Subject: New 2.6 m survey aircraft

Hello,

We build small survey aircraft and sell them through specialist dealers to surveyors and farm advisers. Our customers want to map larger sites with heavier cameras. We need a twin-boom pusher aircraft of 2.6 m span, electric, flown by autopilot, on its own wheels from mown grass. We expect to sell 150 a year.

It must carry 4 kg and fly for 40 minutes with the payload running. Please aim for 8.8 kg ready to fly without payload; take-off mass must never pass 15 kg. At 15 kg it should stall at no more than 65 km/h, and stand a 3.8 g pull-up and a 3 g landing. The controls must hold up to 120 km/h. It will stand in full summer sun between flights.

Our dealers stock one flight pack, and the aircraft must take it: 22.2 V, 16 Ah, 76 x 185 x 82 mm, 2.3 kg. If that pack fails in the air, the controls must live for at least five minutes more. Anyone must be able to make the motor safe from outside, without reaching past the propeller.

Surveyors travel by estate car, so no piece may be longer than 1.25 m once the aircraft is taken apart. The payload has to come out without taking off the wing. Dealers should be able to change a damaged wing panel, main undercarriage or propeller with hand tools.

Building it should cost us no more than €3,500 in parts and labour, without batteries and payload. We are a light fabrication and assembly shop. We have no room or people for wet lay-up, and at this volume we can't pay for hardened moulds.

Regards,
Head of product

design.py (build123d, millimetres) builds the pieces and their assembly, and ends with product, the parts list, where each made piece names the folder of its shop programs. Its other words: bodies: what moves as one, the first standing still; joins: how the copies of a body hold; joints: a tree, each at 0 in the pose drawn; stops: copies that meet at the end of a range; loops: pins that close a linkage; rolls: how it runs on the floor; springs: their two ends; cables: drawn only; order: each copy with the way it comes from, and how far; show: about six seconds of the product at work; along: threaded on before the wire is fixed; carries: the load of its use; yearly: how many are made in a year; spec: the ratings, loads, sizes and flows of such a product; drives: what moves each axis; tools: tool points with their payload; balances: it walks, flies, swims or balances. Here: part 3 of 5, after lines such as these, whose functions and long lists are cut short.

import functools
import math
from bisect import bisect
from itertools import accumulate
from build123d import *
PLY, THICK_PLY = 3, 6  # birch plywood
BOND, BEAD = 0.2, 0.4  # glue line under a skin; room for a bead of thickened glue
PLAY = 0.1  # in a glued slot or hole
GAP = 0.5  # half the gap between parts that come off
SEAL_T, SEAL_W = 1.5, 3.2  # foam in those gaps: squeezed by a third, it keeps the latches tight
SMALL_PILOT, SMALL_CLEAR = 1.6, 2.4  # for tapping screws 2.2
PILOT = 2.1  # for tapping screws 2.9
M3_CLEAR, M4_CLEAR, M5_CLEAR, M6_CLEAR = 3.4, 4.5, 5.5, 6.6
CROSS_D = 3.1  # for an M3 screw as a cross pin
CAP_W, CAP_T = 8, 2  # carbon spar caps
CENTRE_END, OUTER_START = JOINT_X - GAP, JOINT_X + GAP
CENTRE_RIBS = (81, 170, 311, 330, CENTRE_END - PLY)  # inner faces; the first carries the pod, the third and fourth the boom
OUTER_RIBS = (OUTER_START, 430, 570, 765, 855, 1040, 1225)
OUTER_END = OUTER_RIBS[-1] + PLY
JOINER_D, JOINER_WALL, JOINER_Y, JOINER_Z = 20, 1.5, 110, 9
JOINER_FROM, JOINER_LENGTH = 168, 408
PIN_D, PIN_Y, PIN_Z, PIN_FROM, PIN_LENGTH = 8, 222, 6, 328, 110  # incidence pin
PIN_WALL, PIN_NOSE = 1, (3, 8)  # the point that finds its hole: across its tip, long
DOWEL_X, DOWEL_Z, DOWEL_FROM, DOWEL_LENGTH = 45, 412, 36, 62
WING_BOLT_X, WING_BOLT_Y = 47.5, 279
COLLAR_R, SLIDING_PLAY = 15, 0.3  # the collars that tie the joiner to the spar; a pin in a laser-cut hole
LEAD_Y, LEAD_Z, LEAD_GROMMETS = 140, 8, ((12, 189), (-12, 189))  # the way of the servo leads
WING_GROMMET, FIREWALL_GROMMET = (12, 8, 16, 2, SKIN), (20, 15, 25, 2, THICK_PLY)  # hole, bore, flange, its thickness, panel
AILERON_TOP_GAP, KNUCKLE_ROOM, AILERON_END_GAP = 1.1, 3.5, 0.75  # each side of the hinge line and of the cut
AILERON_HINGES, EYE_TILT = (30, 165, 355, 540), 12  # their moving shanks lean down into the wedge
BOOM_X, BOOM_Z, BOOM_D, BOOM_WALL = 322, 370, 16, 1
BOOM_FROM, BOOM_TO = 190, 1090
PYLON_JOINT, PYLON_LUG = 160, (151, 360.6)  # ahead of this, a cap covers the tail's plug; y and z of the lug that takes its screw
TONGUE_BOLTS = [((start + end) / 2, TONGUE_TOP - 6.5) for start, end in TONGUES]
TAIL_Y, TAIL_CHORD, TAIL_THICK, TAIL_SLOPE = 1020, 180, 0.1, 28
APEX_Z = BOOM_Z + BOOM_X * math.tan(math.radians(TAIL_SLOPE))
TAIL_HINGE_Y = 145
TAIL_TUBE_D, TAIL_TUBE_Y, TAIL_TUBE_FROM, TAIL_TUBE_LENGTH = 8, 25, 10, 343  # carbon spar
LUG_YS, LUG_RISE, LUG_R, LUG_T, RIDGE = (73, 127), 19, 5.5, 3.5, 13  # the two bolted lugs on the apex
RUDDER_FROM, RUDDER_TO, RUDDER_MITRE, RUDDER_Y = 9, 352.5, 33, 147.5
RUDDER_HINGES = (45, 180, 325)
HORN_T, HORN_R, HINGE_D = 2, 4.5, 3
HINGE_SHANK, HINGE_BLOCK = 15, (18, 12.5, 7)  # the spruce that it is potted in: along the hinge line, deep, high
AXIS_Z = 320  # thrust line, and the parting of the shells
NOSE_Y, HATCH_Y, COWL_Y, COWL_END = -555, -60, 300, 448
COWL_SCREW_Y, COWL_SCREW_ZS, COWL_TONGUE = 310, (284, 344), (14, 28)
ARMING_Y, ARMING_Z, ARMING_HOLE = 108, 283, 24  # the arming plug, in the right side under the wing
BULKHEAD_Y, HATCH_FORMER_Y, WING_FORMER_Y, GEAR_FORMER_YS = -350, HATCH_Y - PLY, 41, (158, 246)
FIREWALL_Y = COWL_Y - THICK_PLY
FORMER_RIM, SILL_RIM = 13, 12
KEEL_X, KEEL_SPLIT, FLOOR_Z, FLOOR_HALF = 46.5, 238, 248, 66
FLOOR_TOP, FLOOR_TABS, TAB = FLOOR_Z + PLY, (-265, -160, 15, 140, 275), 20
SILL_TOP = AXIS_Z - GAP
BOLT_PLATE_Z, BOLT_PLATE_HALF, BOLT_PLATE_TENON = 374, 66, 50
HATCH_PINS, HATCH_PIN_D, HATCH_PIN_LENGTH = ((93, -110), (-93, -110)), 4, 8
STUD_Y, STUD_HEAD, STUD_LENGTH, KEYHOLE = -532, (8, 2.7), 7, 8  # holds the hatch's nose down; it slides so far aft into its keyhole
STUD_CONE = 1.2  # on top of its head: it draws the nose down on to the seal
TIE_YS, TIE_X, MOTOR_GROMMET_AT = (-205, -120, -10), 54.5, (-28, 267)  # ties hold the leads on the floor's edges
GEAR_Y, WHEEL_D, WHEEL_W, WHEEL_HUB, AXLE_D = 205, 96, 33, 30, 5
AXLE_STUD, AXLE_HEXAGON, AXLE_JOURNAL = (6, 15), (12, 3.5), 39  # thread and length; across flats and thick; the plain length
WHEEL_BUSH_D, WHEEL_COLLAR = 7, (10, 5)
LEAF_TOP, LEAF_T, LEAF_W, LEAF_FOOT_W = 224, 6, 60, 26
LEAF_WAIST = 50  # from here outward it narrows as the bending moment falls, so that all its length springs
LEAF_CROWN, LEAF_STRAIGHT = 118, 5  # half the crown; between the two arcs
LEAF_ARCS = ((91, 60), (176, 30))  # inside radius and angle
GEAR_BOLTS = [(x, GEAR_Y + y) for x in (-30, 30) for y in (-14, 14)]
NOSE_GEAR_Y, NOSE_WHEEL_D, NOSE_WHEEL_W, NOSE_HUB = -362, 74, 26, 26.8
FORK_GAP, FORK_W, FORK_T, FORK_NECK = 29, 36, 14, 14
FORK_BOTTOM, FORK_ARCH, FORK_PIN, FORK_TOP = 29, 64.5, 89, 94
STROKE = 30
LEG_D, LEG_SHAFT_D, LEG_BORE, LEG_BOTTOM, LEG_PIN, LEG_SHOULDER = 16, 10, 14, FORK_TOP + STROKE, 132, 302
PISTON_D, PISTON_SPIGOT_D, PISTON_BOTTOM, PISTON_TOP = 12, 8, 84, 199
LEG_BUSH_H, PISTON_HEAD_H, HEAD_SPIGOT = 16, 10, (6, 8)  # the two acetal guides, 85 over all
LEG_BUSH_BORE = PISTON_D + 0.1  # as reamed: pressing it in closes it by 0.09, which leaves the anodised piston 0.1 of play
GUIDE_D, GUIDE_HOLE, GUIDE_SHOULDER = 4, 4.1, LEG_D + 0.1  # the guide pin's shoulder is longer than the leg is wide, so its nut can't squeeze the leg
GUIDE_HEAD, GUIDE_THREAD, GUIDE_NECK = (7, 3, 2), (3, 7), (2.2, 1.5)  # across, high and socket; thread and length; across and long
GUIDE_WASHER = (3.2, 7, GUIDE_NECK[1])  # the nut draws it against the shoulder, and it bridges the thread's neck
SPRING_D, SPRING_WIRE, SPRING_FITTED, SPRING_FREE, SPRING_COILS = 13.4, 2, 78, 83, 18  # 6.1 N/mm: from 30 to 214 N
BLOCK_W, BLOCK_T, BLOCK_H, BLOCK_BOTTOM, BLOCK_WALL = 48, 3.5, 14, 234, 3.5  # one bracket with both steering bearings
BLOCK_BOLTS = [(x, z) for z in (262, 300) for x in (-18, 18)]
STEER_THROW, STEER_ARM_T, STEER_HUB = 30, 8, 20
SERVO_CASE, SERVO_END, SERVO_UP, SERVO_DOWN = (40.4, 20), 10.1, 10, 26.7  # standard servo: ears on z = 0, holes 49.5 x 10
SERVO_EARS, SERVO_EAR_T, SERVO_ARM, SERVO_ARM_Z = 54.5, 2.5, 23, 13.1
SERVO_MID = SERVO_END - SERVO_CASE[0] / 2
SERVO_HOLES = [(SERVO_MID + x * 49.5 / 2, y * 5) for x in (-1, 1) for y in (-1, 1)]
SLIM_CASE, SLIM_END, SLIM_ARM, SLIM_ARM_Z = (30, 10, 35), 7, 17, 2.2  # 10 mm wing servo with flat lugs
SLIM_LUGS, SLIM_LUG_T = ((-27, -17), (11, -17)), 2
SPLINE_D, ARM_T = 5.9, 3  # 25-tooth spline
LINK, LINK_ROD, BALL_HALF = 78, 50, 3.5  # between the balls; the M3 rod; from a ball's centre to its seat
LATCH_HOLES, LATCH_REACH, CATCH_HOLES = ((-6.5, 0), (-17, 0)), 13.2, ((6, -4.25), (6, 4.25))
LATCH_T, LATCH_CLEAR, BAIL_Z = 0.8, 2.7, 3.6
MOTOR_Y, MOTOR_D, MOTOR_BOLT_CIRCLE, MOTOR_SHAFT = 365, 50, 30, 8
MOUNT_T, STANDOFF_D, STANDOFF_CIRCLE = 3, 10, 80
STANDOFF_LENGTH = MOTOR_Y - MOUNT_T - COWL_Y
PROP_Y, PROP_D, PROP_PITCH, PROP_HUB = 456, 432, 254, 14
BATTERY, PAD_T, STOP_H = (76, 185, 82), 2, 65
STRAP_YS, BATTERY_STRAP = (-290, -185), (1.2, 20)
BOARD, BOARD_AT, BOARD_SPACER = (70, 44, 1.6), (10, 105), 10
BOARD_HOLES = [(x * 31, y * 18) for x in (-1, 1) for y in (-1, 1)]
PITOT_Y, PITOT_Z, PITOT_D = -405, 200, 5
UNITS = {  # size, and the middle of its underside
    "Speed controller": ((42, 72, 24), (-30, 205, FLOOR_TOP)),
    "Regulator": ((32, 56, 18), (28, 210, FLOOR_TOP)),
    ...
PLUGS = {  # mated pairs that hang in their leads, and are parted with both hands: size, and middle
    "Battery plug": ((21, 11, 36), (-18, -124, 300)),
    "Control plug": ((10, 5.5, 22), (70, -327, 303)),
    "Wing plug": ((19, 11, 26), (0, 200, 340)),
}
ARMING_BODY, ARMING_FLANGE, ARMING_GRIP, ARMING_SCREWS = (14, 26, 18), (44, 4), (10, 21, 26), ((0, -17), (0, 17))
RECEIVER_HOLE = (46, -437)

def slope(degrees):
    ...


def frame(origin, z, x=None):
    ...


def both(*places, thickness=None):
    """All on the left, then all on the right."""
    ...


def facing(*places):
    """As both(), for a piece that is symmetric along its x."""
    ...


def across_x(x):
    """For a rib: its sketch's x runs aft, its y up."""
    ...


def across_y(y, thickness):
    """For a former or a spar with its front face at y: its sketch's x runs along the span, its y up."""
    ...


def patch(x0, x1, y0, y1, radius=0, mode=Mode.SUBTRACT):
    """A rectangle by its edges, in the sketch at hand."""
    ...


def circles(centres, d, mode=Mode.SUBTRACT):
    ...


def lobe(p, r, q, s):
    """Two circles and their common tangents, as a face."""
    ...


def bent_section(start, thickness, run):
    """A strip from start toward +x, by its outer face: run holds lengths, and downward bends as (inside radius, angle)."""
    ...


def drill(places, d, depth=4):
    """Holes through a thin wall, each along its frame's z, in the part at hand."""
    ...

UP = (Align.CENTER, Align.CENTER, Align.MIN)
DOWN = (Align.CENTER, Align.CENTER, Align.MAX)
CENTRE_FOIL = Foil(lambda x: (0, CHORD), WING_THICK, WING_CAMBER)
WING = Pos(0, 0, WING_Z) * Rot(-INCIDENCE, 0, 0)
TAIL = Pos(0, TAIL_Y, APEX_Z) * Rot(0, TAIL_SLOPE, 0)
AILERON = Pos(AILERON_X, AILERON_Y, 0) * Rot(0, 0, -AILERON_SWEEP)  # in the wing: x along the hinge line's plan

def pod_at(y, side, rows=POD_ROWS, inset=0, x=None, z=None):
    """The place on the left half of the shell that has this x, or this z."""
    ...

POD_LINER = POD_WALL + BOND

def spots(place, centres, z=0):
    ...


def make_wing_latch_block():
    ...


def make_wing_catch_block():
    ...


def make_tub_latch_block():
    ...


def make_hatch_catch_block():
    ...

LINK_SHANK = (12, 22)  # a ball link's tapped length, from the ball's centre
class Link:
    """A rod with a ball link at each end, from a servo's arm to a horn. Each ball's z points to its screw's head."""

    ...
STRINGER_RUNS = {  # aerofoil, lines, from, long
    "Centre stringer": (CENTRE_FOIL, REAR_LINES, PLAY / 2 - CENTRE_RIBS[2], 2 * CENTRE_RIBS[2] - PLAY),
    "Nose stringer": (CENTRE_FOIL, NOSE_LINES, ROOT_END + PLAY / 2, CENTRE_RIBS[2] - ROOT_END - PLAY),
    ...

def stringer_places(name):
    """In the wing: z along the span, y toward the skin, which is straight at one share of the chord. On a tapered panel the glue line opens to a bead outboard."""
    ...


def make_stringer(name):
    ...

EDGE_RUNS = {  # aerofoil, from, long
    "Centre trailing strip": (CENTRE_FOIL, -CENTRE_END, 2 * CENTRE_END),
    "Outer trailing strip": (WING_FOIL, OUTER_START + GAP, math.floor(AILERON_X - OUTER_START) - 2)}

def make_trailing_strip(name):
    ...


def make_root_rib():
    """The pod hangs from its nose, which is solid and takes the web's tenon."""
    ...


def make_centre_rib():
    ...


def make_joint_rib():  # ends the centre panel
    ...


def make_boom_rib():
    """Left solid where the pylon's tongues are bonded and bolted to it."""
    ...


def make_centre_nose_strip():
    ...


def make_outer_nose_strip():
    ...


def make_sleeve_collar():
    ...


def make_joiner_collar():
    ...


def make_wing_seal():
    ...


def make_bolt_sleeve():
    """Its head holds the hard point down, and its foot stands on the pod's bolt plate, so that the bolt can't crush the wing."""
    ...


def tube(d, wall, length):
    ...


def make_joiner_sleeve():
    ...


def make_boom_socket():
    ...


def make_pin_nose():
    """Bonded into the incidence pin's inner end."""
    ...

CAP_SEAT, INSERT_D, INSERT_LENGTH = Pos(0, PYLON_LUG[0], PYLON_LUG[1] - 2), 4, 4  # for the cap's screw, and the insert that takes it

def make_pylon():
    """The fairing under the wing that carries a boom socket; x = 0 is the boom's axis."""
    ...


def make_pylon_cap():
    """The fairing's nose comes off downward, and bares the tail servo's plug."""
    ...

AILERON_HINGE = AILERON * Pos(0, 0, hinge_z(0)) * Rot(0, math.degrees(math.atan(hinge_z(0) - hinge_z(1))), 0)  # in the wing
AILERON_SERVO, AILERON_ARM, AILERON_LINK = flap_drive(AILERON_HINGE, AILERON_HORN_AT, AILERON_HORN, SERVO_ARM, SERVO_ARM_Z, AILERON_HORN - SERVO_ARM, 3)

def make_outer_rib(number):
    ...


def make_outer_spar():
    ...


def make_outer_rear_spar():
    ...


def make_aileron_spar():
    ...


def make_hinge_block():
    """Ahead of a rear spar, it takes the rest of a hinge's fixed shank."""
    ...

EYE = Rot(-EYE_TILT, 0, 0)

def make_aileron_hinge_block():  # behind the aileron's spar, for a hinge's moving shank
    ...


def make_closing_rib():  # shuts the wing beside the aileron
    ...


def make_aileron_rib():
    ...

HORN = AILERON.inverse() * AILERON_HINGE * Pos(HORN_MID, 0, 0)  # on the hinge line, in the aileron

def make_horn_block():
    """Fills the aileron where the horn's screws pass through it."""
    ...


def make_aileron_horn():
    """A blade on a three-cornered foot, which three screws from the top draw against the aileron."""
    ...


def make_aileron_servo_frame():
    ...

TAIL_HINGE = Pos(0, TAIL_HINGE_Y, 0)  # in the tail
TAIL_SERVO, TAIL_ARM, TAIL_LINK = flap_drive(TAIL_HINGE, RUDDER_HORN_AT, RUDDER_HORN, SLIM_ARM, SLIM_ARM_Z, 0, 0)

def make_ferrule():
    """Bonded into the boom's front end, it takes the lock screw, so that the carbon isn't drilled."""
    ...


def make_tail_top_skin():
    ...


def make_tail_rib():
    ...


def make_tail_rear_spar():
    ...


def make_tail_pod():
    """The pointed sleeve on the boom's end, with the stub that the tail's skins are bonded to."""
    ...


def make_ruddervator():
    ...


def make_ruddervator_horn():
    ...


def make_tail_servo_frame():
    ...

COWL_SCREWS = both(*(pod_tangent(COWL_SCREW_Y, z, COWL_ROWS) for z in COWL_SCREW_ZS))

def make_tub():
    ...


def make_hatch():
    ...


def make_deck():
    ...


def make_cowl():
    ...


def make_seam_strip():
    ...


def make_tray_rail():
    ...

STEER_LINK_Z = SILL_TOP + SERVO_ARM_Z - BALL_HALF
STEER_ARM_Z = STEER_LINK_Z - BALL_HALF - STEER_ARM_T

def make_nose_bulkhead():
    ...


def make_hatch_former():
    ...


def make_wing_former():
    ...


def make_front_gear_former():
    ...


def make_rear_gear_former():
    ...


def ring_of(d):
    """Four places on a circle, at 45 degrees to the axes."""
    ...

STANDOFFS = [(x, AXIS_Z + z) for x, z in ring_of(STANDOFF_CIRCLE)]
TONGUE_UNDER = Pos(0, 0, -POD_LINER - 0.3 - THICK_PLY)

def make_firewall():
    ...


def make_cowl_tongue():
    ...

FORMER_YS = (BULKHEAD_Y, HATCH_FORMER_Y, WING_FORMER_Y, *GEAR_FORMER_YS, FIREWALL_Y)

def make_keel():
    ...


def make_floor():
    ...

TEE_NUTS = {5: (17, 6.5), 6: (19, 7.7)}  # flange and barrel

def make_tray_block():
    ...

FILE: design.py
def make_arming_plate():
    """Bonded inside the tub; the plug passes through it, and pulling the plug presses the socket against it."""
    with BuildPart() as plate:
        with BuildSketch():
            RectangleRounded(ARMING_HOLE + 6, ARMING_FLANGE[0] + 8, 4)
            Rectangle(ARMING_GRIP[0] + 0.6, ARMING_GRIP[1] + 0.6, mode=Mode.SUBTRACT)
            circles(ARMING_SCREWS, PILOT)
        extrude(amount=THICK_PLY)
    return plate.part


WING_BOLTS = [(x, WING_BOLT_Y) for x in (-WING_BOLT_X, WING_BOLT_X)]


def make_bolt_plate():
    start = GEAR_FORMER_YS[1] + THICK_PLY
    with BuildPart() as plate:
        with BuildSketch():
            patch(-BOLT_PLATE_HALF, BOLT_PLATE_HALF, start, FIREWALL_Y, mode=Mode.ADD)
            patch(-BOLT_PLATE_TENON / 2, BOLT_PLATE_TENON / 2, start - THICK_PLY, COWL_Y, mode=Mode.ADD)
            circles(WING_BOLTS, TEE_NUTS[6][1] + PLAY)
            patch(-22, 22, start + 12, FIREWALL_Y - 12, 8)
        extrude(amount=THICK_PLY)
    return plate.part


def plan_outline(z, inset, start, end, easing=0):
    """The shell's plan at the height z, from start to end; toward the end it lies further in by easing."""
    ys = [start + (end - start) * (k / 18) ** 2 for k in range(19)]
    left = [Vector(pod_at(y, 1 if z > AXIS_Z else -1, inset=inset + easing * (y - start) / (end - start), z=z).X, y) for y in ys]
    right = [Vector(-p.X, p.Y) for p in left]
    sides = [Edge.make_spline(points, parameters=list(range(19))) for points in (left, right)]
    return Face(Wire([sides[0], Edge.make_line(left[-1], right[-1]), sides[1], Edge.make_line(right[0], left[0])]))


NOSE_SERVO = Pos(0, NOSE_GEAR_Y - LINK, SILL_TOP) * Rot(0, 0, 90)
NOSE_ARM = Pos(0, NOSE_GEAR_Y - LINK, SILL_TOP + SERVO_ARM_Z)
NOSE_LINK = Link(NOSE_ARM * Pos(SERVO_ARM, 0, -BALL_HALF) * Rot(180, 0, 0), Pos(SERVO_ARM, NOSE_GEAR_Y, STEER_LINK_Z))


def make_sill():
    """The rim under the hatch; its nose is a deck for the steering servo and the receivers."""
    z, end = SILL_TOP - PLY, HATCH_FORMER_Y
    with BuildPart() as sill:
        with BuildSketch():
            add(plan_outline(z, POD_LINER, NOSE_Y + 4, end))
            add(plan_outline(z, POD_LINER + SILL_RIM, BULKHEAD_Y + 14, end + 1), mode=Mode.SUBTRACT)
            patch(-22, 32, NOSE_GEAR_Y - 20, NOSE_GEAR_Y + 40, 6)  # the steering arm swings here, and its pin is drawn aft
            with Locations(NOSE_SERVO * Pos(0, 0, -SILL_TOP)):
                with Locations((SERVO_MID, 0)):
                    Rectangle(SERVO_CASE[0] + 0.5, SERVO_CASE[1] + 0.5, mode=Mode.SUBTRACT)
                circles(SERVO_HOLES, M3_CLEAR)
            with Locations((0, STUD_Y - KEYHOLE / 2)):
                SlotCenterToCenter(KEYHOLE, HATCH_PIN_D + SLIDING_PLAY, rotation=90, mode=Mode.SUBTRACT)
            circles([(0, STUD_Y - KEYHOLE)], STUD_HEAD[0] + 1)
            circles([(0, PITOT_Y)], PITOT_D + PLAY)
            circles([(-42, -455)], 32)
            circles([RECEIVER_HOLE], 9)
            (width, *_), (x, y, _) = UNITS["Control battery"]
            with Locations(*[(x + side * (width + BATTERY_STRAP[0]) / 2, y) for side in (-1, 1)]):
                SlotOverall(BATTERY_STRAP[1] + 5, 3, rotation=90, mode=Mode.SUBTRACT)
            circles(HATCH_PINS, HATCH_PIN_D + SLIDING_PLAY)
        extrude(amount=PLY)
    return sill.part


def make_servo_rail():
    """Under the sill, it takes the steering servo's screws."""
    with BuildPart() as rail:
        with BuildSketch():
            with Locations((SERVO_MID, 0)):
                RectangleRounded(SERVO_EARS + 12, SERVO_CASE[1] + 10, 4)
                Rectangle(SERVO_CASE[0] + 0.5, SERVO_CASE[1] + 0.5, mode=Mode.SUBTRACT)
            circles(SERVO_HOLES, PILOT)
        extrude(amount=THICK_PLY)
    return rail.part


def make_hatch_seal():
    outer, end = POD_LINER + 0.3, HATCH_FORMER_Y - 1
    with BuildPart() as seal:
        with BuildSketch():
            add(plan_outline(SILL_TOP, outer, NOSE_Y + 4, end))
            add(plan_outline(SILL_TOP, outer + SEAL_W, NOSE_Y + 4 + SEAL_W, end + 1), mode=Mode.SUBTRACT)
        extrude(amount=SEAL_T)
    return seal.part


def make_hatch_stud():
    with BuildPart() as stud:
        Cylinder(HATCH_PIN_D / 2, STUD_LENGTH, align=UP)
        chamfer(stud.edges().sort_by(Axis.Z)[-1], 0.4)
        Cone(STUD_HEAD[0] / 2, HATCH_PIN_D / 2, STUD_CONE, align=DOWN)
        with Locations((0, 0, -STUD_CONE)):
            Cylinder(STUD_HEAD[0] / 2, STUD_HEAD[1] - STUD_CONE, align=DOWN)
    return stud.part


def make_hatch_frame():
    z, end = AXIS_Z + GAP + PLY, HATCH_FORMER_Y - GAP
    with BuildPart() as ring:
        with BuildSketch():
            add(plan_outline(z, POD_LINER - 0.02, NOSE_Y + 4, end, easing=BOND))
            add(plan_outline(z, POD_LINER + SILL_RIM, STUD_Y + 8, end - SILL_RIM), mode=Mode.SUBTRACT)
            circles([*HATCH_PINS, (0, STUD_Y)], HATCH_PIN_D + PLAY)
        extrude(amount=PLY)
    return ring.part


# ================================================================ Landing gear
LEAF_RUN = [LEAF_CROWN, LEAF_ARCS[0], LEAF_STRAIGHT, LEAF_ARCS[1]]
LEAF_REACH = bent_section((0, LEAF_TOP), LEAF_T, LEAF_RUN).bounding_box()
LEAF_X, LEAF_FOOT = LEAF_REACH.max.X, LEAF_REACH.min.Y - (WHEEL_D - LEAF_FOOT_W) / 2  # the foot's outer face, and its length
AXLE = frame((LEAF_X, GEAR_Y, WHEEL_D / 2), (1, 0, 0), (0, 1, 0))  # z outward from the leaf
WASHER_T, LEAF_HOLE = 1, AXLE_STUD[0] + 0.2
WHEEL_FROM = AXLE_HEXAGON[1] + PLAY
COLLAR_FROM = WHEEL_FROM + WHEEL_HUB + 2 * PLAY


def make_leaf():
    with BuildPart() as leaf:
        extrude(Plane.XZ * bent_section((0, LEAF_TOP), LEAF_T, [*LEAF_RUN, LEAF_FOOT]), amount=LEAF_W / 2, both=True)
        mirror(about=Plane.YZ)
        with BuildSketch():  # seen from above, it tapers to the foot
            edge = [(LEAF_WAIST, LEAF_W / 2), (LEAF_X - LEAF_T, LEAF_FOOT_W / 2), (LEAF_X + 1, LEAF_FOOT_W / 2)]
            Polygon((0, 0), (LEAF_X + 1, 0), *edge[::-1], (0, LEAF_W / 2), align=None)
            mirror(about=Plane.XZ)
            mirror(about=Plane.YZ)
        extrude(amount=LEAF_TOP + 1, mode=Mode.INTERSECT)
        with BuildSketch(Plane.YZ):  # the foot's end is round
            patch(-LEAF_W, LEAF_W, 0, WHEEL_D / 2, mode=Mode.ADD)
            circles([(0, WHEEL_D / 2)], LEAF_FOOT_W)
            circles([(0, WHEEL_D / 2)], LEAF_HOLE, Mode.ADD)
        extrude(amount=LEAF_X + 1, both=True, mode=Mode.SUBTRACT)
        drill([Pos(x, y - GEAR_Y, LEAF_TOP) for x, y in GEAR_BOLTS], M5_CLEAR, LEAF_T + 1)
    return leaf.part

SPRING_SEAT = PISTON_TOP + PISTON_HEAD_H
LEG_TOP, LEG_BORE_TOP, ARM_PIN = STEER_ARM_Z + STEER_ARM_T, SPRING_SEAT + SPRING_FITTED, STEER_ARM_Z + STEER_ARM_T / 2
RUNNING, PRESSED = 0.1, 0.08  # play and interference in nylon and acetal
LEG_RUN_D, LEG_JOURNAL_D, LEG_JOURNAL_FROM = LEG_SHAFT_D - RUNNING, LEG_D - RUNNING, BLOCK_BOTTOM - 4
PISTON_RUN_D, HEAD_RUN_D = PISTON_D - RUNNING, LEG_BORE - RUNNING


def make_nose_leg():
    with BuildPart() as leg:
        with BuildSketch(Plane.XZ):
            Polygon((LEG_BORE / 2, LEG_BOTTOM), (LEG_D / 2 - 0.3, LEG_BOTTOM), (LEG_D / 2, LEG_BOTTOM + 0.3), (LEG_D / 2, LEG_JOURNAL_FROM),
                    (LEG_JOURNAL_D / 2, LEG_JOURNAL_FROM), (LEG_JOURNAL_D / 2, LEG_SHOULDER - 0.5), (LEG_JOURNAL_D / 2 - 0.5, LEG_SHOULDER),
                    (LEG_RUN_D / 2, LEG_SHOULDER), (LEG_RUN_D / 2, LEG_TOP - 0.8), (LEG_RUN_D / 2 - 0.8, LEG_TOP), (0, LEG_TOP),
                    (0, LEG_BORE_TOP + LEG_BORE / 2 * slope(20)), (LEG_BORE / 2, LEG_BORE_TOP), align=None)
        revolve(axis=Axis.Z)
        drill([frame((0, 0, LEG_PIN), (1, 0, 0))], GUIDE_HOLE, LEG_D)
        drill([frame((0, 0, ARM_PIN), (0, 1, 0))], CROSS_D, LEG_D)
    return leg.part


def make_leg_bush():
    """Pressed into the leg's mouth, and kept there by the guide pin."""
    with BuildPart() as bush:
        add(tube(LEG_BORE + PRESSED, (LEG_BORE + PRESSED - LEG_BUSH_BORE) / 2, LEG_BUSH_H))
        chamfer(bush.edges().filter_by(GeomType.CIRCLE).group_by(SortBy.RADIUS)[-1].sort_by(Axis.Z)[-1], 0.4)
        drill([frame((0, 0, LEG_PIN - LEG_BOTTOM), (1, 0, 0))], GUIDE_HOLE, LEG_D)
    return bush.part


def make_piston_head():
    """The upper guide, and the spring's seat."""
    with BuildPart() as head:
        Cylinder(HEAD_RUN_D / 2, PISTON_HEAD_H, align=UP)
        Cylinder((HEAD_SPIGOT[0] + PRESSED) / 2, HEAD_SPIGOT[1], align=DOWN)
        rims = head.edges().filter_by(GeomType.CIRCLE).sort_by(Axis.Z)
        chamfer([rims[0], rims[-1]], 0.4)
    return head.part


def piston_slot():
    """The guide screw's slot, in (y, z): it stops the stroke and carries the steering torque."""
    with BuildSketch() as slot:
        with Locations((0, LEG_PIN - (STROKE + 0.5 + GUIDE_HOLE - GUIDE_D) / 2)):
            SlotCenterToCenter(STROKE + 0.5, GUIDE_HOLE, rotation=90)
    return slot.sketch


def make_piston():
    spigot, floor = PISTON_SPIGOT_D - 0.03, PISTON_TOP - HEAD_SPIGOT[1] - 2
    with BuildPart() as piston:
        with BuildSketch(Plane.XZ):
            Polygon((0, PISTON_BOTTOM), (spigot / 2 - 0.5, PISTON_BOTTOM), (spigot / 2, PISTON_BOTTOM + 0.5), (spigot / 2, FORK_TOP), (PISTON_RUN_D / 2, FORK_TOP),
                    (PISTON_RUN_D / 2, PISTON_TOP - 0.5), (PISTON_RUN_D / 2 - 0.5, PISTON_TOP), (HEAD_SPIGOT[0] / 2, PISTON_TOP),
                    (HEAD_SPIGOT[0] / 2, floor), (0, floor - HEAD_SPIGOT[0] / 2 * slope(31)), align=None)
        revolve(axis=Axis.Z)
        extrude(Plane.YZ * piston_slot(), amount=LEG_D, both=True, mode=Mode.SUBTRACT)
        drill([frame((0, 0, FORK_PIN), (1, 0, 0))], CROSS_D, LEG_D)
    return piston.part


def make_nose_spring():
    return tube(SPRING_D, SPRING_WIRE, SPRING_FITTED)


def fork_face():
    shoulder = FORK_ARCH + 20
    with BuildSketch() as fork:
        Polygon((FORK_W / 2, FORK_BOTTOM), (FORK_W / 2, FORK_ARCH + 9), (FORK_NECK / 2, shoulder), (FORK_NECK / 2, FORK_TOP), (-FORK_NECK / 2, FORK_TOP),
                (-FORK_NECK / 2, shoulder), (-FORK_W / 2, FORK_ARCH + 9), (-FORK_W / 2, FORK_BOTTOM), align=None)
        fillet(fork.vertices().group_by(Axis.Y)[1], 14)
        fillet([v for v in fork.vertices() if abs(v.Y - shoulder) < 0.01], 3.5)
        circles([(0, FORK_ARCH)], FORK_GAP)
        patch(-FORK_GAP / 2, FORK_GAP / 2, 0, FORK_ARCH)
    return fork.sketch


def make_fork():
    """Drawn lying down: its y is the product's z."""
    with BuildPart() as fork:
        extrude(fork_face(), amount=FORK_T / 2, both=True)
        drill([frame((0, FORK_TOP, 0), (0, 1, 0))], PISTON_SPIGOT_D, 20)
        drill([frame((0, FORK_PIN, 0), (1, 0, 0))], CROSS_D, FORK_W)
        drill([frame((0, NOSE_WHEEL_D / 2, 0), (1, 0, 0))], AXLE_D + 0.1, FORK_W)
    return fork.part


BLOCK_BACK = BULKHEAD_Y - NOSE_GEAR_Y  # from the leg's axis


BLOCK_LUGS = ((BLOCK_BOTTOM, BLOCK_BOTTOM + BLOCK_H, LEG_D), (LEG_SHOULDER + 0.1, STEER_ARM_Z - 0.2, LEG_SHAFT_D))  # from, to, bore


def make_bearing_block():
    """Both steering bearings in one piece, reamed in line; the upper one takes the leg's shoulder."""
    half, top = LEG_D / 2 + BLOCK_WALL, SILL_TOP - PLY - GAP
    with BuildPart() as block:
        with BuildSketch(Plane.XY.offset(BLOCK_BOTTOM)):  # foot and two webs
            patch(-BLOCK_W / 2, BLOCK_W / 2, BLOCK_BACK - BLOCK_T, BLOCK_BACK, mode=Mode.ADD)
            patch(-half, half, 0, BLOCK_BACK, mode=Mode.ADD)
            patch(-LEG_D / 2 - GAP, LEG_D / 2 + GAP, 0, BLOCK_BACK - BLOCK_T)
        extrude(amount=top - BLOCK_BOTTOM)
        for start, end, bore in BLOCK_LUGS:
            with BuildSketch(Plane.XY.offset(start)):
                patch(-half, half, 0, BLOCK_BACK, mode=Mode.ADD)
                Circle(half)
                Circle(bore / 2, mode=Mode.SUBTRACT)
            extrude(amount=end - start)
        drill([frame((x, BLOCK_BACK, z), (0, 1, 0)) for x, z in BLOCK_BOLTS], M4_CLEAR, BLOCK_T + 1)
    return block.part


def steering_arm_face(bore):
    with BuildSketch() as arm:
        RectangleRounded(STEER_HUB, STEER_HUB, 4)
        add(lobe((0, 0), STEER_HUB / 2 - 2, (SERVO_ARM, 0), 4.5))
        Circle(bore / 2, mode=Mode.SUBTRACT)
    return arm.sketch


def make_steering_arm():
    with BuildPart() as arm:
        extrude(steering_arm_face(LEG_SHAFT_D), amount=STEER_ARM_T)
        drill([Pos(SERVO_ARM, 0, 0)], 3, 2 * STEER_ARM_T)  # M3
        drill([frame((0, 0, STEER_ARM_T / 2), (0, 1, 0))], CROSS_D, STEER_HUB)
    return arm.part


# ================================================================ Drive and electrics
MOTOR = frame((0, MOTOR_Y, AXIS_Z), (0, 1, 0), (1, 0, 0))  # z aft from the motor's base
MOTOR_BOLTS = [(x * MOTOR_BOLT_CIRCLE / 2, y * MOTOR_BOLT_CIRCLE / 2) for x, y in ((1, 0), (0, 1), (-1, 0), (0, -1))]
PROP_SEAT, PROP_WASHER = PROP_Y - MOTOR_Y, 3


def make_motor_mount():
    with BuildPart() as mount:
        with BuildSketch():
            Circle(MOTOR_BOLT_CIRCLE / 2 + 7)
            for end in ring_of(STANDOFF_CIRCLE):
                add(lobe((0, 0), 10, end, 7))
            circles([*MOTOR_BOLTS, *ring_of(STANDOFF_CIRCLE)], M4_CLEAR)
            circles([(0, 0)], 14)
        extrude(amount=MOUNT_T)
    return mount.part


STANDOFF_THREAD, STANDOFF_DRILL = 12, 15


def make_standoff():
    with BuildPart() as standoff:
        Cylinder(STANDOFF_D / 2, STANDOFF_LENGTH, align=UP)
        chamfer(standoff.edges().filter_by(GeomType.CIRCLE), 0.5)
        ends = [Pos(0, 0, 0), Pos(0, 0, STANDOFF_LENGTH)]
        drill(ends, 4, STANDOFF_THREAD)  # M4
        drill(ends, 3.3, STANDOFF_DRILL)
    return standoff.part


def make_servo_board():
    with BuildPart() as board:
        with BuildSketch():
            RectangleRounded(*BOARD[:2], 3)
            circles(BOARD_HOLES, 3.2)
        extrude(amount=BOARD[2])
    return board.part


def foam_pad(width, length):
    with BuildPart() as pad:
        with BuildSketch():
            RectangleRounded(width, length, 4)
        extrude(amount=PAD_T)
    return pad.part


def make_battery_pad():
    return foam_pad(BATTERY[0] - 4, BATTERY[1] - 4)


def make_autopilot_pad():
    return foam_pad(*UNITS["Autopilot"][0][:2])


# ================================================================ Bought parts
BUTTON_HEADS = {3: (5.7, 1.65, 2), 4: (7.6, 2.2, 2.5), 5: (9.5, 2.75, 3), 6: (10.5, 3.3, 4)}  # ISO 7380: across, high, socket
NUTS = {3: (5.5, 2.4, 4), 4: (7, 3.2, 5), 5: (8, 4.7, 6.2), 6: (10, 5.2, 7), 8: (13, 6.8, 9.2)}  # across flats, hexagon's height, whole height


def make_screw(d, length):
    across, high, socket = BUTTON_HEADS[d]
    with BuildPart() as screw:
        with BuildSketch(Plane.XZ):
            with BuildLine():
                Polyline((0.4 * socket + 0.8, high), (0, high), (0, -length), (0.38 * d, -length), (d / 2, 0.12 * d - length), (d / 2, 0), (across / 2, 0), (across / 2, 0.15 * high))
                SagittaArc((across / 2, 0.15 * high), (0.4 * socket + 0.8, high), -0.12 * high)
            make_face()
        revolve(axis=Axis.Z)
        with BuildSketch(Plane.XY.offset(high)):
            RegularPolygon(socket / 2, 6, major_radius=False)
        extrude(amount=-0.6 * high, mode=Mode.SUBTRACT)
    return screw.part


def make_tapping_screw(d, length):
    across, high = 1.9 * d, 0.83 * d
    with BuildPart() as screw:
        with BuildSketch(Plane.XZ):
            Polygon((0, -length), (0.1 * d, -length), (d / 2, 0.8 * d - length), (d / 2, 0), (across / 2, 0), (across / 2, 0.58 * high), (0.33 * across, high), (0, high), align=None)
        revolve(axis=Axis.Z)
        with Locations((0, 0, high)):
            for turn in (0, 90):
                Box(0.55 * across, 0.2 * d, high, rotation=(0, 0, turn), mode=Mode.SUBTRACT)
    return screw.part


def make_nut(d, thin=0):
    flats, hexagon, high = NUTS[d]
    with BuildPart() as nut:
        with BuildSketch():
            RegularPolygon(flats / 2, 6, major_radius=False)
        extrude(amount=thin or hexagon)
        if not thin:
            Cylinder(0.46 * flats, high, align=UP)
        Hole(d / 2)
    return nut.part


def make_set_screw(d, length):
    with BuildPart() as screw:
        Cylinder(d / 2, length, align=DOWN)
        chamfer(screw.edges().sort_by(Axis.Z)[0], 0.12 * d)
        with BuildSketch():
            RegularPolygon(d / 4, 6, major_radius=False)
        extrude(amount=-0.39 * length, mode=Mode.SUBTRACT)
    return screw.part


def make_shoulder_screw():
    """The shoulder's end lies on z = 0."""
    across, high, socket = GUIDE_HEAD
    with BuildPart() as screw:
        Cylinder(GUIDE_D / 2, GUIDE_SHOULDER, align=UP)
        Cylinder(GUIDE_NECK[0] / 2, GUIDE_NECK[1], align=DOWN)
        with Locations((0, 0, -GUIDE_NECK[1])):
            Cylinder(GUIDE_THREAD[0] / 2, GUIDE_THREAD[1] - GUIDE_NECK[1], align=DOWN)
        with Locations((0, 0, GUIDE_SHOULDER)):
            Cylinder(across / 2, high, align=UP)
        rims = screw.edges().filter_by(GeomType.CIRCLE).sort_by(Axis.Z)
        chamfer([rims[0], rims[-1]], 0.3)
        with BuildSketch(Plane.XY.offset(GUIDE_SHOULDER + high)):
            RegularPolygon(socket / 2, 6, major_radius=False)
        extrude(amount=-high / 2, mode=Mode.SUBTRACT)
    return screw.part


def make_insert():
    with BuildPart() as insert:
        Cylinder(INSERT_D / 2, INSERT_LENGTH, align=DOWN)
        Hole(3 / 2)  # M3
    return insert.part


def make_main_axle():
    """The hexagon stands on the leaf at z = 0; the stud goes through the leaf, and the wheel runs on the plain journal."""
    with BuildPart() as axle:
        Cylinder(AXLE_STUD[0] / 2, AXLE_STUD[1], align=DOWN)
        Cylinder((AXLE_D - 0.04) / 2, AXLE_HEXAGON[1] + AXLE_JOURNAL, align=UP)
        rims = axle.edges().filter_by(GeomType.CIRCLE).sort_by(Axis.Z)
        chamfer([rims[0], rims[-1]], 0.5)
        with BuildSketch():
            RegularPolygon(AXLE_HEXAGON[0] / 2, 6, major_radius=False)
        extrude(amount=AXLE_HEXAGON[1])
    return axle.part


def make_wheel_collar():
    with BuildPart() as piece:
        add(tube(WHEEL_COLLAR[0], (WHEEL_COLLAR[0] - AXLE_D) / 2, WHEEL_COLLAR[1]))
        drill([frame((WHEEL_COLLAR[0] / 2, 0, WHEEL_COLLAR[1] / 2), (1, 0, 0))], 3, WHEEL_COLLAR[0] / 2)  # M3
    return piece.part


def make_board_standoff():
    flats = NUTS[3][0]
    with BuildPart() as standoff:
        Cylinder(0.59 * flats, BOARD_SPACER, align=UP)
        chamfer(standoff.edges().filter_by(GeomType.CIRCLE), 0.08 * flats)
        with BuildSketch():
            RegularPolygon(flats / 2, 6, major_radius=False, rotation=30)
        extrude(amount=BOARD_SPACER, mode=Mode.INTERSECT)
        Hole(3 / 2)  # M3
    return standoff.part


def make_washer(bore, d, thickness):
    return tube(d, (d - bore) / 2, thickness)


TEE_FLANGE, TEE_BARREL = 1.2, 5.8


def make_tee_nut(d):
    flange, barrel = TEE_NUTS[d]
    with BuildPart() as nut:
        with BuildSketch():
            Circle(flange / 2)
            with PolarLocations(0, 4):
                Polygon((flange / 2 - 3.5, 0), (flange / 2 + 1.5, 0), (flange / 2, 5), align=None, mode=Mode.SUBTRACT)
        extrude(amount=TEE_FLANGE)
        Cylinder(barrel / 2, TEE_BARREL, align=DOWN)
        Cylinder(d / 2, 20, mode=Mode.SUBTRACT)
    return nut.part


def make_grommet(hole, bore, flange, lip, panel):
    """The panel's outer face lies on z = 0."""
    with BuildPart() as grommet:
        with Locations((0, 0, lip / 2), (0, 0, -panel - lip / 2)):
            Cylinder(flange / 2, lip)
        fillet(grommet.edges().filter_by(GeomType.CIRCLE), 0.4 * lip)
        Cylinder(hole / 2, panel, align=DOWN)
        Hole(bore / 2)
    return grommet.part


def make_cable_tie():
    """Closed round the floor's edge and the leads on it; z = 0 is the floor's underside."""
    top = PLY + 3.1
    with BuildPart() as tie:
        with BuildSketch(Plane.XZ):
            patch(TIE_X - 1, FLOOR_HALF + 1, -1, top + 1, 1.2, Mode.ADD)
            patch(TIE_X, FLOOR_HALF, 0, top)
        extrude(amount=1.25, both=True)
        with Locations(((TIE_X + FLOOR_HALF) / 2, 0, top)):
            Box(5, 4.7, 3.6, align=UP)
    return tie.part


def make_rod(d, length):
    with BuildPart() as rod:
        Cylinder(d / 2, length, align=DOWN)
    return rod.part


def make_spar_cap(length):
    with BuildPart() as cap:
        Box(CAP_W, CAP_T, length, align=UP)
    return cap.part


ALONG_Y = (90, 0, 0)
LATCH_PIVOT, BAIL_PIVOT, BAIL_WIRE, BAIL_W, LEVER_W = (0, 5), (-4, BAIL_Z), 1.8, 15, 9.4


def make_latch_base():
    wide = LEVER_W - 2 * LATCH_T - 0.3
    with BuildPart() as base:
        with BuildSketch():
            patch(-20, 2.7, -wide / 2, wide / 2, 1, Mode.ADD)
            circles(LATCH_HOLES, LATCH_CLEAR)
        extrude(amount=LATCH_T)
        with BuildSketch(Plane.XZ.offset(wide / 2)):  # two ears carry the rivet
            patch(-1.7, 1.7, 0, LATCH_PIVOT[1], mode=Mode.ADD)
            circles([LATCH_PIVOT], 4, Mode.ADD)
        ear = extrude(amount=-LATCH_T)
        mirror(ear, about=Plane.XZ)
        with Locations((0, 0, LATCH_PIVOT[1])):
            Cylinder(1, LEVER_W + 1, rotation=ALONG_Y)
    return base.part


def make_latch_lever():
    top = LATCH_PIVOT[1] + 3.8
    with BuildPart() as lever:
        with BuildSketch(Plane.XZ):
            circles([LATCH_PIVOT], 7.6, Mode.ADD)
            Polygon((0, top), (-21, top), (-25, top + 1.6), (-25, top + 0.8), (-21, top - LATCH_T), (-18, top - 1.6), (-5, 1.6), (0, 1.2), align=None)
            circles([LATCH_PIVOT], 2.1)
            circles([BAIL_PIVOT], BAIL_WIRE + 0.1)
        extrude(amount=LEVER_W / 2, both=True)
        with Locations((0, 0, top - LATCH_T)):
            Box(60, LEVER_W - 2 * LATCH_T, top, align=DOWN, mode=Mode.SUBTRACT)
        drill(spots(Location(), LATCH_HOLES, top), 4.6, 2)  # the driver reaches the screws through these
    return lever.part


def make_latch_bail():
    y, end = (BAIL_W - BAIL_WIRE) / 2, LATCH_REACH + BAIL_WIRE / 2
    corners = [(BAIL_PIVOT[0], -3.4), (BAIL_PIVOT[0], -y), (end, -y), (end, y), (BAIL_PIVOT[0], y), (BAIL_PIVOT[0], 3.4)]
    with BuildPart() as bail:
        with BuildLine(Plane.XY.offset(BAIL_Z)) as path:
            FilletPolyline(*corners, radius=1.5)
        with BuildSketch(Plane((*corners[0], BAIL_Z), z_dir=(0, 1, 0))):
            Circle(BAIL_WIRE / 2)
        sweep(path=path.line)
    return bail.part


def make_catch_plate():
    curl = (BAIL_WIRE, BAIL_Z + 0.75 * BAIL_WIRE)
    with BuildPart() as plate:
        with BuildSketch():
            patch(0.2, 9.5, -BAIL_W / 2, BAIL_W / 2, 1.2, Mode.ADD)
            circles(CATCH_HOLES, LATCH_CLEAR)
        extrude(amount=LATCH_T)
        with BuildSketch(Plane.XZ):  # the hook
            circles([curl], 2 * (BAIL_WIRE + LATCH_T), Mode.ADD)
            circles([curl], 2 * BAIL_WIRE)
            patch(curl[0], 10, 0, 10)
            patch(-5, 10, 0, curl[1])
            patch(-LATCH_T, 0, 0, curl[1], mode=Mode.ADD)
            patch(0, 1, 0, LATCH_T, mode=Mode.ADD)
        extrude(amount=3.75, both=True)
    return plate.part


KNUCKLE_D = 4.4


def hinge_shank(start, toward):
    """Barbed, so that the epoxy holds it by its shape."""
    r, pitch = HINGE_D / 2 - 0.01, HINGE_SHANK / 5
    barbs = [p for k in range(2, 5) for p in ((r, k * pitch), (r - 0.5, (k + 1) * pitch))]
    with BuildPart() as shank:
        with BuildSketch():
            Polygon(*((x, start + toward * y) for x, y in [(0, 0), (r, 0), (r, pitch), (r - 0.5, 2 * pitch), *barbs, (0, HINGE_SHANK)][::toward]), align=None)
        revolve(axis=Axis.Y)
    return shank.part


def make_hinge_fork():
    """The fixed half of a round-shank hinge: x is its axis, the shank points forward."""
    with BuildPart() as half:
        with BuildSketch(Plane.YZ):
            Circle(KNUCKLE_D / 2)
            patch(-KNUCKLE_ROOM, 0, -HINGE_D / 2, HINGE_D / 2, mode=Mode.ADD)
        extrude(amount=2.5, both=True)
        Cylinder(KNUCKLE_D / 2 + 0.2, 2.1, rotation=(0, 90, 0), mode=Mode.SUBTRACT)
        Cylinder(0.6, 5, rotation=(0, 90, 0))
        add(hinge_shank(-KNUCKLE_ROOM, -1))
    return half.part


def make_hinge_eye():
    with BuildPart() as half:
        with BuildSketch(Plane.YZ):
            Circle(KNUCKLE_D / 2)
            patch(0, 3, -1, 1, mode=Mode.ADD)
            Circle(0.63, mode=Mode.SUBTRACT)
        extrude(amount=1, both=True)
        add(hinge_shank(RUDDER_Y - TAIL_HINGE_Y, 1))
    return half.part


def make_servo_case():
    with BuildPart() as case:
        with BuildSketch(Plane.XY.offset(-SERVO_DOWN)):
            with Locations((SERVO_MID, 0)):
                RectangleRounded(*SERVO_CASE, 1)
        extrude(amount=SERVO_DOWN + SERVO_UP)
        with BuildSketch():
            with Locations((SERVO_MID, 0)):
                RectangleRounded(SERVO_EARS, SERVO_CASE[1] - 1, 1.6)
            circles(SERVO_HOLES, 3.1)
        extrude(amount=SERVO_EAR_T)
        with BuildSketch(Plane.XY.offset(SERVO_UP)):
            add(lobe((0, 0), 6.5, (-8, 0), 5))
        extrude(amount=1.6)
        drill([Pos(0, 0, SERVO_UP + 1.6)], SPLINE_D + 0.1, 6)
    return case.part


def make_slim_servo_case():
    with BuildPart() as case:
        with BuildSketch():
            patch(SLIM_END - SLIM_CASE[0], SLIM_END, -SLIM_CASE[1] / 2, SLIM_CASE[1] / 2, 1, Mode.ADD)
        extrude(amount=-SLIM_CASE[2])
        with BuildSketch(Plane.XZ):
            add(lobe(SLIM_LUGS[0], 3.5, SLIM_LUGS[1], 3.5))
            circles(SLIM_LUGS, SMALL_CLEAR)
        extrude(amount=SLIM_LUG_T / 2, both=True)
        Cylinder(4.6, 0.7, align=UP)
        drill([Pos(0, 0, 0.7)], SPLINE_D + 0.1, 6)
    return case.part


def make_servo_output(reach):
    """Output shaft with the aluminium arm on its spline; the arm lies on z = 0 and points along x."""
    with BuildPart() as output:
        with BuildSketch():
            add(lobe((0, 0), 4.5, (reach, 0), 3.2))
            circles([(reach, 0)], 3)  # M3
        extrude(amount=ARM_T)
        Cylinder(4.2, 1.3, align=DOWN)
        Cylinder(SPLINE_D / 2, 7.3, align=DOWN)
        with Locations((0, 0, ARM_T)):
            Cylinder(2.7, 1.4, align=UP)  # the arm's screw
    return output.part


def make_link_end():
    with BuildPart() as end:
        Cylinder(HORN_R, 4.6)
        with Locations(frame((3.5, 0, 0), (1, 0, 0))):
            Cylinder(2.8, LINK_SHANK[1] - 3.5, align=UP)
        Sphere(3.05, mode=Mode.SUBTRACT)
        Cylinder(2.5, 5, mode=Mode.SUBTRACT)
        drill([frame((LINK_SHANK[1], 0, 0), (1, 0, 0))], 3, LINK_SHANK[1] - LINK_SHANK[0])  # M3
    return end.part


def make_link_ball():
    with BuildPart() as ball:
        Sphere(3)
        Cylinder(2.3, 2 * BALL_HALF)
        Hole(CROSS_D / 2)
    return ball.part


def make_tyre(d, width):
    with BuildPart() as tyre:
        with BuildSketch(Plane.XZ):
            patch(0.1 * d, d / 2, -width / 2, width / 2, 0.46 * width, Mode.ADD)
            patch(0, 0.22 * d, -width, width)
            circles([(d / 2 - 0.2, z * width) for z in (-0.14, 0.14)], 1.6)  # tread grooves
        revolve(axis=Axis.Z)
    return tyre.part


def make_hub(d, width):
    rim = 0.22 * d
    with BuildPart() as hub:
        Cylinder(rim, 0.92 * width)
        with Locations((0, 0, 0.5 * width), (0, 0, -0.5 * width)):
            Cylinder(rim - 2.5, 0.6 * width, mode=Mode.SUBTRACT)
        Cylinder(5.5, width)
        with PolarLocations((rim + 3) / 2, 5):
            Hole(0.2 * (rim - 3))
        Hole(WHEEL_BUSH_D / 2)
    return hub.part


def make_wheel_bush(width):
    with BuildPart() as bush:
        Cylinder(WHEEL_BUSH_D / 2, width)
        Hole((AXLE_D + 0.05) / 2)
    return bush.part


MOTOR_BASE, MOTOR_STACK, MOTOR_BELL, MOTOR_THREAD = 7, (15, 45), (9, 58), 6


def make_motor_stator():
    """Base, bearing tube with its two ball bearings, and the wound stack."""
    with BuildPart() as stator:
        Cylinder(MOTOR_D / 2 - 2, MOTOR_BASE, align=UP)
        Cylinder(10, MOTOR_BELL[1] - 7, align=UP)
        with BuildSketch(Plane.XY.offset(MOTOR_STACK[0])):
            with PolarLocations(14.5, 12):
                RectangleRounded(12, 4.6, 1.5)
        extrude(amount=MOTOR_STACK[1] - MOTOR_STACK[0])
        Hole((MOTOR_SHAFT + 0.05) / 2)
        with Locations((0, 0, MOTOR_BASE)):  # between the bearings
            Cylinder(7, MOTOR_BELL[1] - 21, align=UP, mode=Mode.SUBTRACT)
        drill(spots(Location(), MOTOR_BOLTS), 4, MOTOR_THREAD)  # M4
    return stator.part


PROP_STUD = PROP_SEAT + PROP_HUB + PROP_WASHER + 12


def make_motor_rotor():
    """Bell with its magnets, shaft, and the propeller's driver."""
    with BuildPart() as rotor:
        with BuildSketch(Plane.XZ):
            Polygon((0, 0.5), (MOTOR_SHAFT / 2, 0.5), (MOTOR_SHAFT / 2, MOTOR_BELL[1] - 6.9), (MOTOR_D / 2 - 2, MOTOR_BELL[1] - 6.9), (MOTOR_D / 2 - 2, MOTOR_BELL[0]),
                    (MOTOR_D / 2, MOTOR_BELL[0]), (MOTOR_D / 2, MOTOR_BELL[1] - 5), (15, MOTOR_BELL[1]), (8, MOTOR_BELL[1] + 4), (8, PROP_SEAT - 7), (14, PROP_SEAT - 4),
                    (14, PROP_SEAT), (MOTOR_SHAFT / 2, PROP_SEAT), (MOTOR_SHAFT / 2, PROP_STUD), (0, PROP_STUD), align=None)
        revolve(axis=Axis.Z)
        with BuildSketch(Plane.XY.offset(MOTOR_STACK[0])):
            with PolarLocations(MOTOR_D / 2 - 2.8, 14):
                Rectangle(2.2, 7)
        extrude(amount=MOTOR_STACK[1] - MOTOR_STACK[0])
        with Locations((0, 0, MOTOR_BELL[1] - 3)):
            with PolarLocations(17.5, 6):
                Cylinder(3.5, 10, mode=Mode.SUBTRACT)
    return rotor.part


def make_propeller():
    """z along the shaft, the blades along y."""
    rows = ((10, 15, 9), (30, 24, 7), (55, 32, 5.5), (85, 37, 4.6), (115, 37, 3.8), (145, 33, 3), (175, 27, 2.3), (200, 19, 1.6), (PROP_D / 2, 9, 1))  # radius, chord, thickness
    with BuildPart() as blade:
        for r, chord, thick in rows:
            with BuildSketch(Plane.XZ.offset(-r)):
                with Locations((0, PROP_HUB / 2)):
                    Ellipse(chord / 2, thick / 2, rotation=min(math.degrees(math.atan(PROP_PITCH / (2 * math.pi * r))), 38))
        loft()
    with BuildPart() as propeller:
        Cylinder(15, PROP_HUB, align=UP)
        with PolarLocations(0, 2):
            add(blade.part)
        Cylinder((MOTOR_SHAFT + 0.05) / 2, 60, mode=Mode.SUBTRACT)
    return propeller.part


def make_unit(name, fins=0):
    """A cased electronic unit, standing on z = 0."""
    width, length, high = UNITS[name][0]
    with BuildPart() as unit:
        with BuildSketch():
            Circle(width / 2) if width == length else RectangleRounded(width, length, 2.5)
        extrude(amount=high)
        chamfer(unit.edges().group_by(Axis.Z)[-1], 1)
        if fins:
            with Locations((0, 0, high)):
                with GridLocations(width / (fins + 1), 1, fins, 1):
                    Box(2.4, length + 1, 12, mode=Mode.SUBTRACT)
    return unit.part


def make_plug_pair(name):
    """A keyed plug in its socket, about its middle."""
    with BuildPart() as pair:
        Box(*PLUGS[name][0])
        chamfer(pair.edges().group_by(SortBy.LENGTH)[-1].group_by(Axis.X)[-1], min(PLUGS[name][0]) / 5)
    return pair.part


def make_arming_socket():
    """Its flange lies on z = 0."""
    with BuildPart() as socket:
        Box(*ARMING_BODY, align=DOWN)
        with BuildSketch():
            RectangleRounded(ARMING_BODY[0], ARMING_FLANGE[0], 4)
            circles(ARMING_SCREWS, 3.1)
        extrude(amount=-ARMING_FLANGE[1])
        Box(9.2, 19.2, 16, mode=Mode.SUBTRACT)
    return socket.part


def make_arming_plug():
    """A shorting plug with a pull loop; z = 0 is the socket's face."""
    thick, wide, high = ARMING_GRIP
    with BuildPart() as plug:
        Box(9, 19, 8, align=DOWN)
        with BuildSketch(Plane.YZ):
            patch(-wide / 2, wide / 2, 0, high, 4, Mode.ADD)
            circles([(0, high - 9)], 12)
        extrude(amount=thick / 2, both=True)
    return plug.part


def make_battery():
    with BuildPart() as pack:
        Box(*BATTERY, align=UP)
        fillet(pack.edges().filter_by(Axis.Y), 4)
    return pack.part


def make_strap(width, high):
    """A closed loop round a pack and the plywood under it, whose underside is z = 0."""
    thick, top = BATTERY_STRAP[0], PLY + high
    with BuildPart() as strap:
        with BuildSketch(Plane.XZ):
            patch(-width / 2 - thick, width / 2 + thick, -thick, top + thick, 1 + thick, Mode.ADD)
            patch(-width / 2, width / 2, 0, top, 1)
        extrude(amount=BATTERY_STRAP[1] / 2, both=True)
    return strap.part


PITOT_TOP, PITOT_REACH = SILL_TOP + 16, 95


def make_pitot():
    with BuildPart() as pitot:
        with BuildLine() as path:
            FilletPolyline((0, 0, PITOT_TOP), (0, 0, PITOT_Z), (0, -PITOT_REACH, PITOT_Z), radius=12)
        with BuildSketch(Plane.XY.offset(PITOT_TOP)):
            Circle(PITOT_D / 2)
            Circle(1, mode=Mode.SUBTRACT)
        sweep(path=path.line)
    return pitot.part


COUPLER = 26


def make_lead_coupler():
    """A keyed, latching three-pin plug in its socket; the lead runs along x."""
    with BuildPart() as coupler:
        Box(COUPLER, 7.8, 3.6)
        with Locations((-4, 0, 2.1)):
            Box(9, 2.4, 0.8)
    return coupler.part


# ================================================================ Where the copies stand
HERE, OVER = Location(), Rot(180, 0, 0)
AFT = lambda x, y, z: frame((x, y, z), (0, 1, 0), (1, 0, 0))
OUTWARD = lambda x, y, z: frame((x, y, z), (1, 0, 0), (0, 1, 0))
BOOM_XS = (BOOM_X, -BOOM_X)
CAP_LENGTHS = (2 * CENTRE_END, math.floor(OUTER_END - OUTER_START))
FLAP, FLAP_HINGE, RUDDER = WING * AILERON, WING * AILERON_HINGE, TAIL * TAIL_HINGE
NOSE = Pos(0, NOSE_GEAR_Y, 0)
NOSE_AXLE = OUTWARD(0, NOSE_GEAR_Y, NOSE_WHEEL_D / 2)
WHEELS = both(AXLE * Pos(0, 0, WHEEL_FROM + WHEEL_HUB / 2))
CROSS_PINS = [(OUTWARD(0, NOSE_GEAR_Y, FORK_PIN), FORK_NECK / 2),  # the middles of the fork's pin and of the guide pin, and how far off their nuts sit
              (OUTWARD((LEG_D - GUIDE_SHOULDER) / 2, NOSE_GEAR_Y, LEG_PIN), GUIDE_SHOULDER / 2 + GUIDE_WASHER[2])]
ARM_PIN_AT = AFT(0, NOSE_GEAR_Y, ARM_PIN)
APEX_BOLTS = [OUTWARD(0, TAIL_Y + y, APEX_Z + LUG_RISE) for y in LUG_YS]
COWL_TONGUES = both(*(screw * TONGUE_UNDER for screw in COWL_SCREWS[:len(COWL_SCREW_ZS)]), thickness=THICK_PLY)
M4_WASHER, COWL_WASHER = (4.3, 9, 0.8), (2.3, 6, 0.8)
BOARD_Z = FLOOR_TOP + BOARD_SPACER
WING_GROMMETS = [WING * CENTRE_FOIL.tangent(x, y, -1) for x, y in LEAD_GROMMETS]
TIES = [*(Pos(0, y, FLOOR_Z) for y in TIE_YS), *(Pos(0, y, FLOOR_Z) * Rot(0, 0, 180) for y in TIE_YS[:2])]
WING_PLUG, BOOM_PLUG = WING * Pos(OUTER_START + 30, LEAD_Y + 20, LEAD_Z), AFT(BOOM_X, PYLON_JOINT - 16, BOOM_Z + 1.5) * Rot(0, -90, 0)
PAYLOAD_PLUG = Pos(4, -92, FLOOR_TOP + 1.8) * Rot(0, 0, 90)
PYLON_BOLTS, BOOM_RIB_HALF = both(*(OUTWARD(BOOM_X, y, z) * OVER for y, z in TONGUE_BOLTS)), (CENTRE_RIBS[3] + PLY - CENTRE_RIBS[2]) / 2
FLAP_HINGES, RUDDER_HINGE_PLACES = [FLAP_HINGE * Pos(s, 0, 0) for s in AILERON_HINGES], [RUDDER * Pos(s, 0, 0) for s in RUDDER_HINGES]
HORN_PLACES = facing(FLAP * HORN)


def on_links(places):
    """Copies on the five links: both ailerons', both ruddervators', then the steering's."""
    return [*both(*(WING * p for p in places(AILERON_LINK))), *both(*(TAIL * p for p in places(TAIL_LINK))), *places(NOSE_LINK)]


def both_wings(name):
    return both(*(WING * place for place in stringer_places(name)))


def unit_at(name, up=0):
    return Pos(*UNITS[name][1]) * Pos(0, 0, up)


if __name__ == "__main__":
    keel, tongue, centre_rib, tail_rib = make_keel(), make_cowl_tongue(), make_centre_rib(), make_tail_rib()
    root_rib, joint_rib, stringers = make_root_rib(), make_joint_rib(), {name: make_stringer(name) for name in STRINGER_RUNS}
    centre_edge, outer_edge = (make_trailing_strip(name) for name in EDGE_RUNS)
    boom_rib, pylon_cap, insert, pin_nose, horn_block = make_boom_rib(), make_pylon_cap(), make_insert(), make_pin_nose(), make_horn_block()

    centre_strip, outer_strip, seam_strip, tray_rail = make_centre_nose_strip(), make_outer_nose_strip(), make_seam_strip(), make_tray_rail()
    hinge_block, eye_block, wheel_bush = make_hinge_block(), make_aileron_hinge_block(), make_wheel_bush(WHEEL_HUB)
    main_axle, wheel_collar, set_screw = make_main_axle(), make_wheel_collar(), make_set_screw(3, 3)
    outer_ribs = [make_outer_rib(number) for number in range(len(OUTER_RIBS))]
    outer_spar, outer_rear_spar, closing_rib = make_outer_spar(), make_outer_rear_spar(), make_closing_rib()
    aileron_spar, aileron_rib, aileron_horn, aileron_frame = make_aileron_spar(), make_aileron_rib(), make_aileron_horn(), make_aileron_servo_frame()
    blocks = make_wing_latch_block(), make_wing_catch_block(), make_tub_latch_block(), make_hatch_catch_block()
    bolt_sleeve, joiner_sleeve = make_bolt_sleeve(), make_joiner_sleeve()
    pylon, boom_socket, ferrule, tail_pod = make_pylon(), make_boom_socket(), make_ferrule(), make_tail_pod()
    tail_top_skin, tail_rear_spar, tail_frame = make_tail_top_skin(), make_tail_rear_spar(), make_tail_servo_frame()
    ruddervator, ruddervator_horn, standoff = make_ruddervator(), make_ruddervator_horn(), make_standoff()
    centre_cap, panel_cap = (make_spar_cap(length) for length in CAP_LENGTHS)
    joiner, boom = tube(JOINER_D, JOINER_WALL, JOINER_LENGTH), tube(BOOM_D, BOOM_WALL, BOOM_TO - BOOM_FROM)
    incidence_pin, dowel, tail_spar = tube(PIN_D, PIN_WALL, PIN_LENGTH), tube(PIN_D, 0, DOWEL_LENGTH), tube(TAIL_TUBE_D, 1, TAIL_TUBE_LENGTH)
    latch_base, latch_lever, latch_bail, catch_plate = make_latch_base(), make_latch_lever(), make_latch_bail(), make_catch_plate()
    hinge_fork, hinge_eye, link_end, link_ball, link_rod = make_hinge_fork(), make_hinge_eye(), make_link_end(), make_link_ball(), make_rod(3, LINK_ROD)
    servo, servo_output, slim_servo, slim_output = make_servo_case(), make_servo_output(SERVO_ARM), make_slim_servo_case(), make_servo_output(SLIM_ARM)
    tyre, hub, strap, coupler = make_tyre(WHEEL_D, WHEEL_W), make_hub(WHEEL_D, WHEEL_HUB), make_strap(BATTERY[0], PAD_T + BATTERY[2]), make_lead_coupler()
    short_screw, small_screw, servo_screw = make_tapping_screw(2.2, 6.5), make_tapping_screw(2.2, 9.5), make_tapping_screw(2.9, 9.5)
    screw = functools.cache(make_screw)
    m3_nut, m4_nut, m5_nut, m6_nut = (make_nut(d) for d in (3, 4, 5, 6))
    front_screw, rear_screw = make_tapping_screw(2.2, 19), make_tapping_screw(2.2, 13)
    m4_washer, m5_washer, spacer, lock_nut = make_washer(*M4_WASHER), make_washer(5.3, 10, WASHER_T), make_board_standoff(), make_nut(3, 1.5)
    sleeve_collar, joiner_collar, wing_seal, tray_block = make_sleeve_collar(), make_joiner_collar(), make_wing_seal(), make_tray_block()
    wing_grommet, cable_tie, rail_screw, cowl_washer = make_grommet(*WING_GROMMET), make_cable_tie(), make_tapping_screw(2.9, 13), make_washer(*COWL_WASHER)
    gear_nut, wing_nut, hatch_pin = make_tee_nut(5), make_tee_nut(6), tube(HATCH_PIN_D, 0, HATCH_PIN_LENGTH)
    rudder_hinges = both(*RUDDER_HINGE_PLACES, thickness=0)
    forks, eyes = ([*both(*(place * turn for place in FLAP_HINGES), thickness=0), *rudder_hinges] for turn in (HERE, EYE))
    block_bolts = [AFT(x, BULKHEAD_Y, z) for x, z in BLOCK_BOLTS]
    firewall_bolts = [AFT(x, FIREWALL_Y, z) * OVER for x, z in STANDOFFS]

    assembly = Compound(children=[
        # Pod
        HERE * make_tub(),  # Tub-1
        HERE * make_deck(),  # Deck-1
        HERE * make_hatch(),  # Hatch-1
        HERE * make_cowl(),  # Cowl-1
        *[place * keel for place in both(across_x(KEEL_X), thickness=PLY)],  # Keel
        across_y(FORMER_YS[0], THICK_PLY) * make_nose_bulkhead(),  # Nose bulkhead-1
        across_y(FORMER_YS[1], THICK_PLY) * make_hatch_former(),  # Hatch former-1
        across_y(FORMER_YS[2], THICK_PLY) * make_wing_former(),  # Wing former-1
        across_y(FORMER_YS[3], THICK_PLY) * make_front_gear_former(),  # Front gear former-1
        across_y(FORMER_YS[4], THICK_PLY) * make_rear_gear_former(),  # Rear gear former-1
        across_y(FORMER_YS[5], THICK_PLY) * make_firewall(),  # Firewall-1
        Pos(0, 0, FLOOR_Z) * make_floor(),  # Floor-1
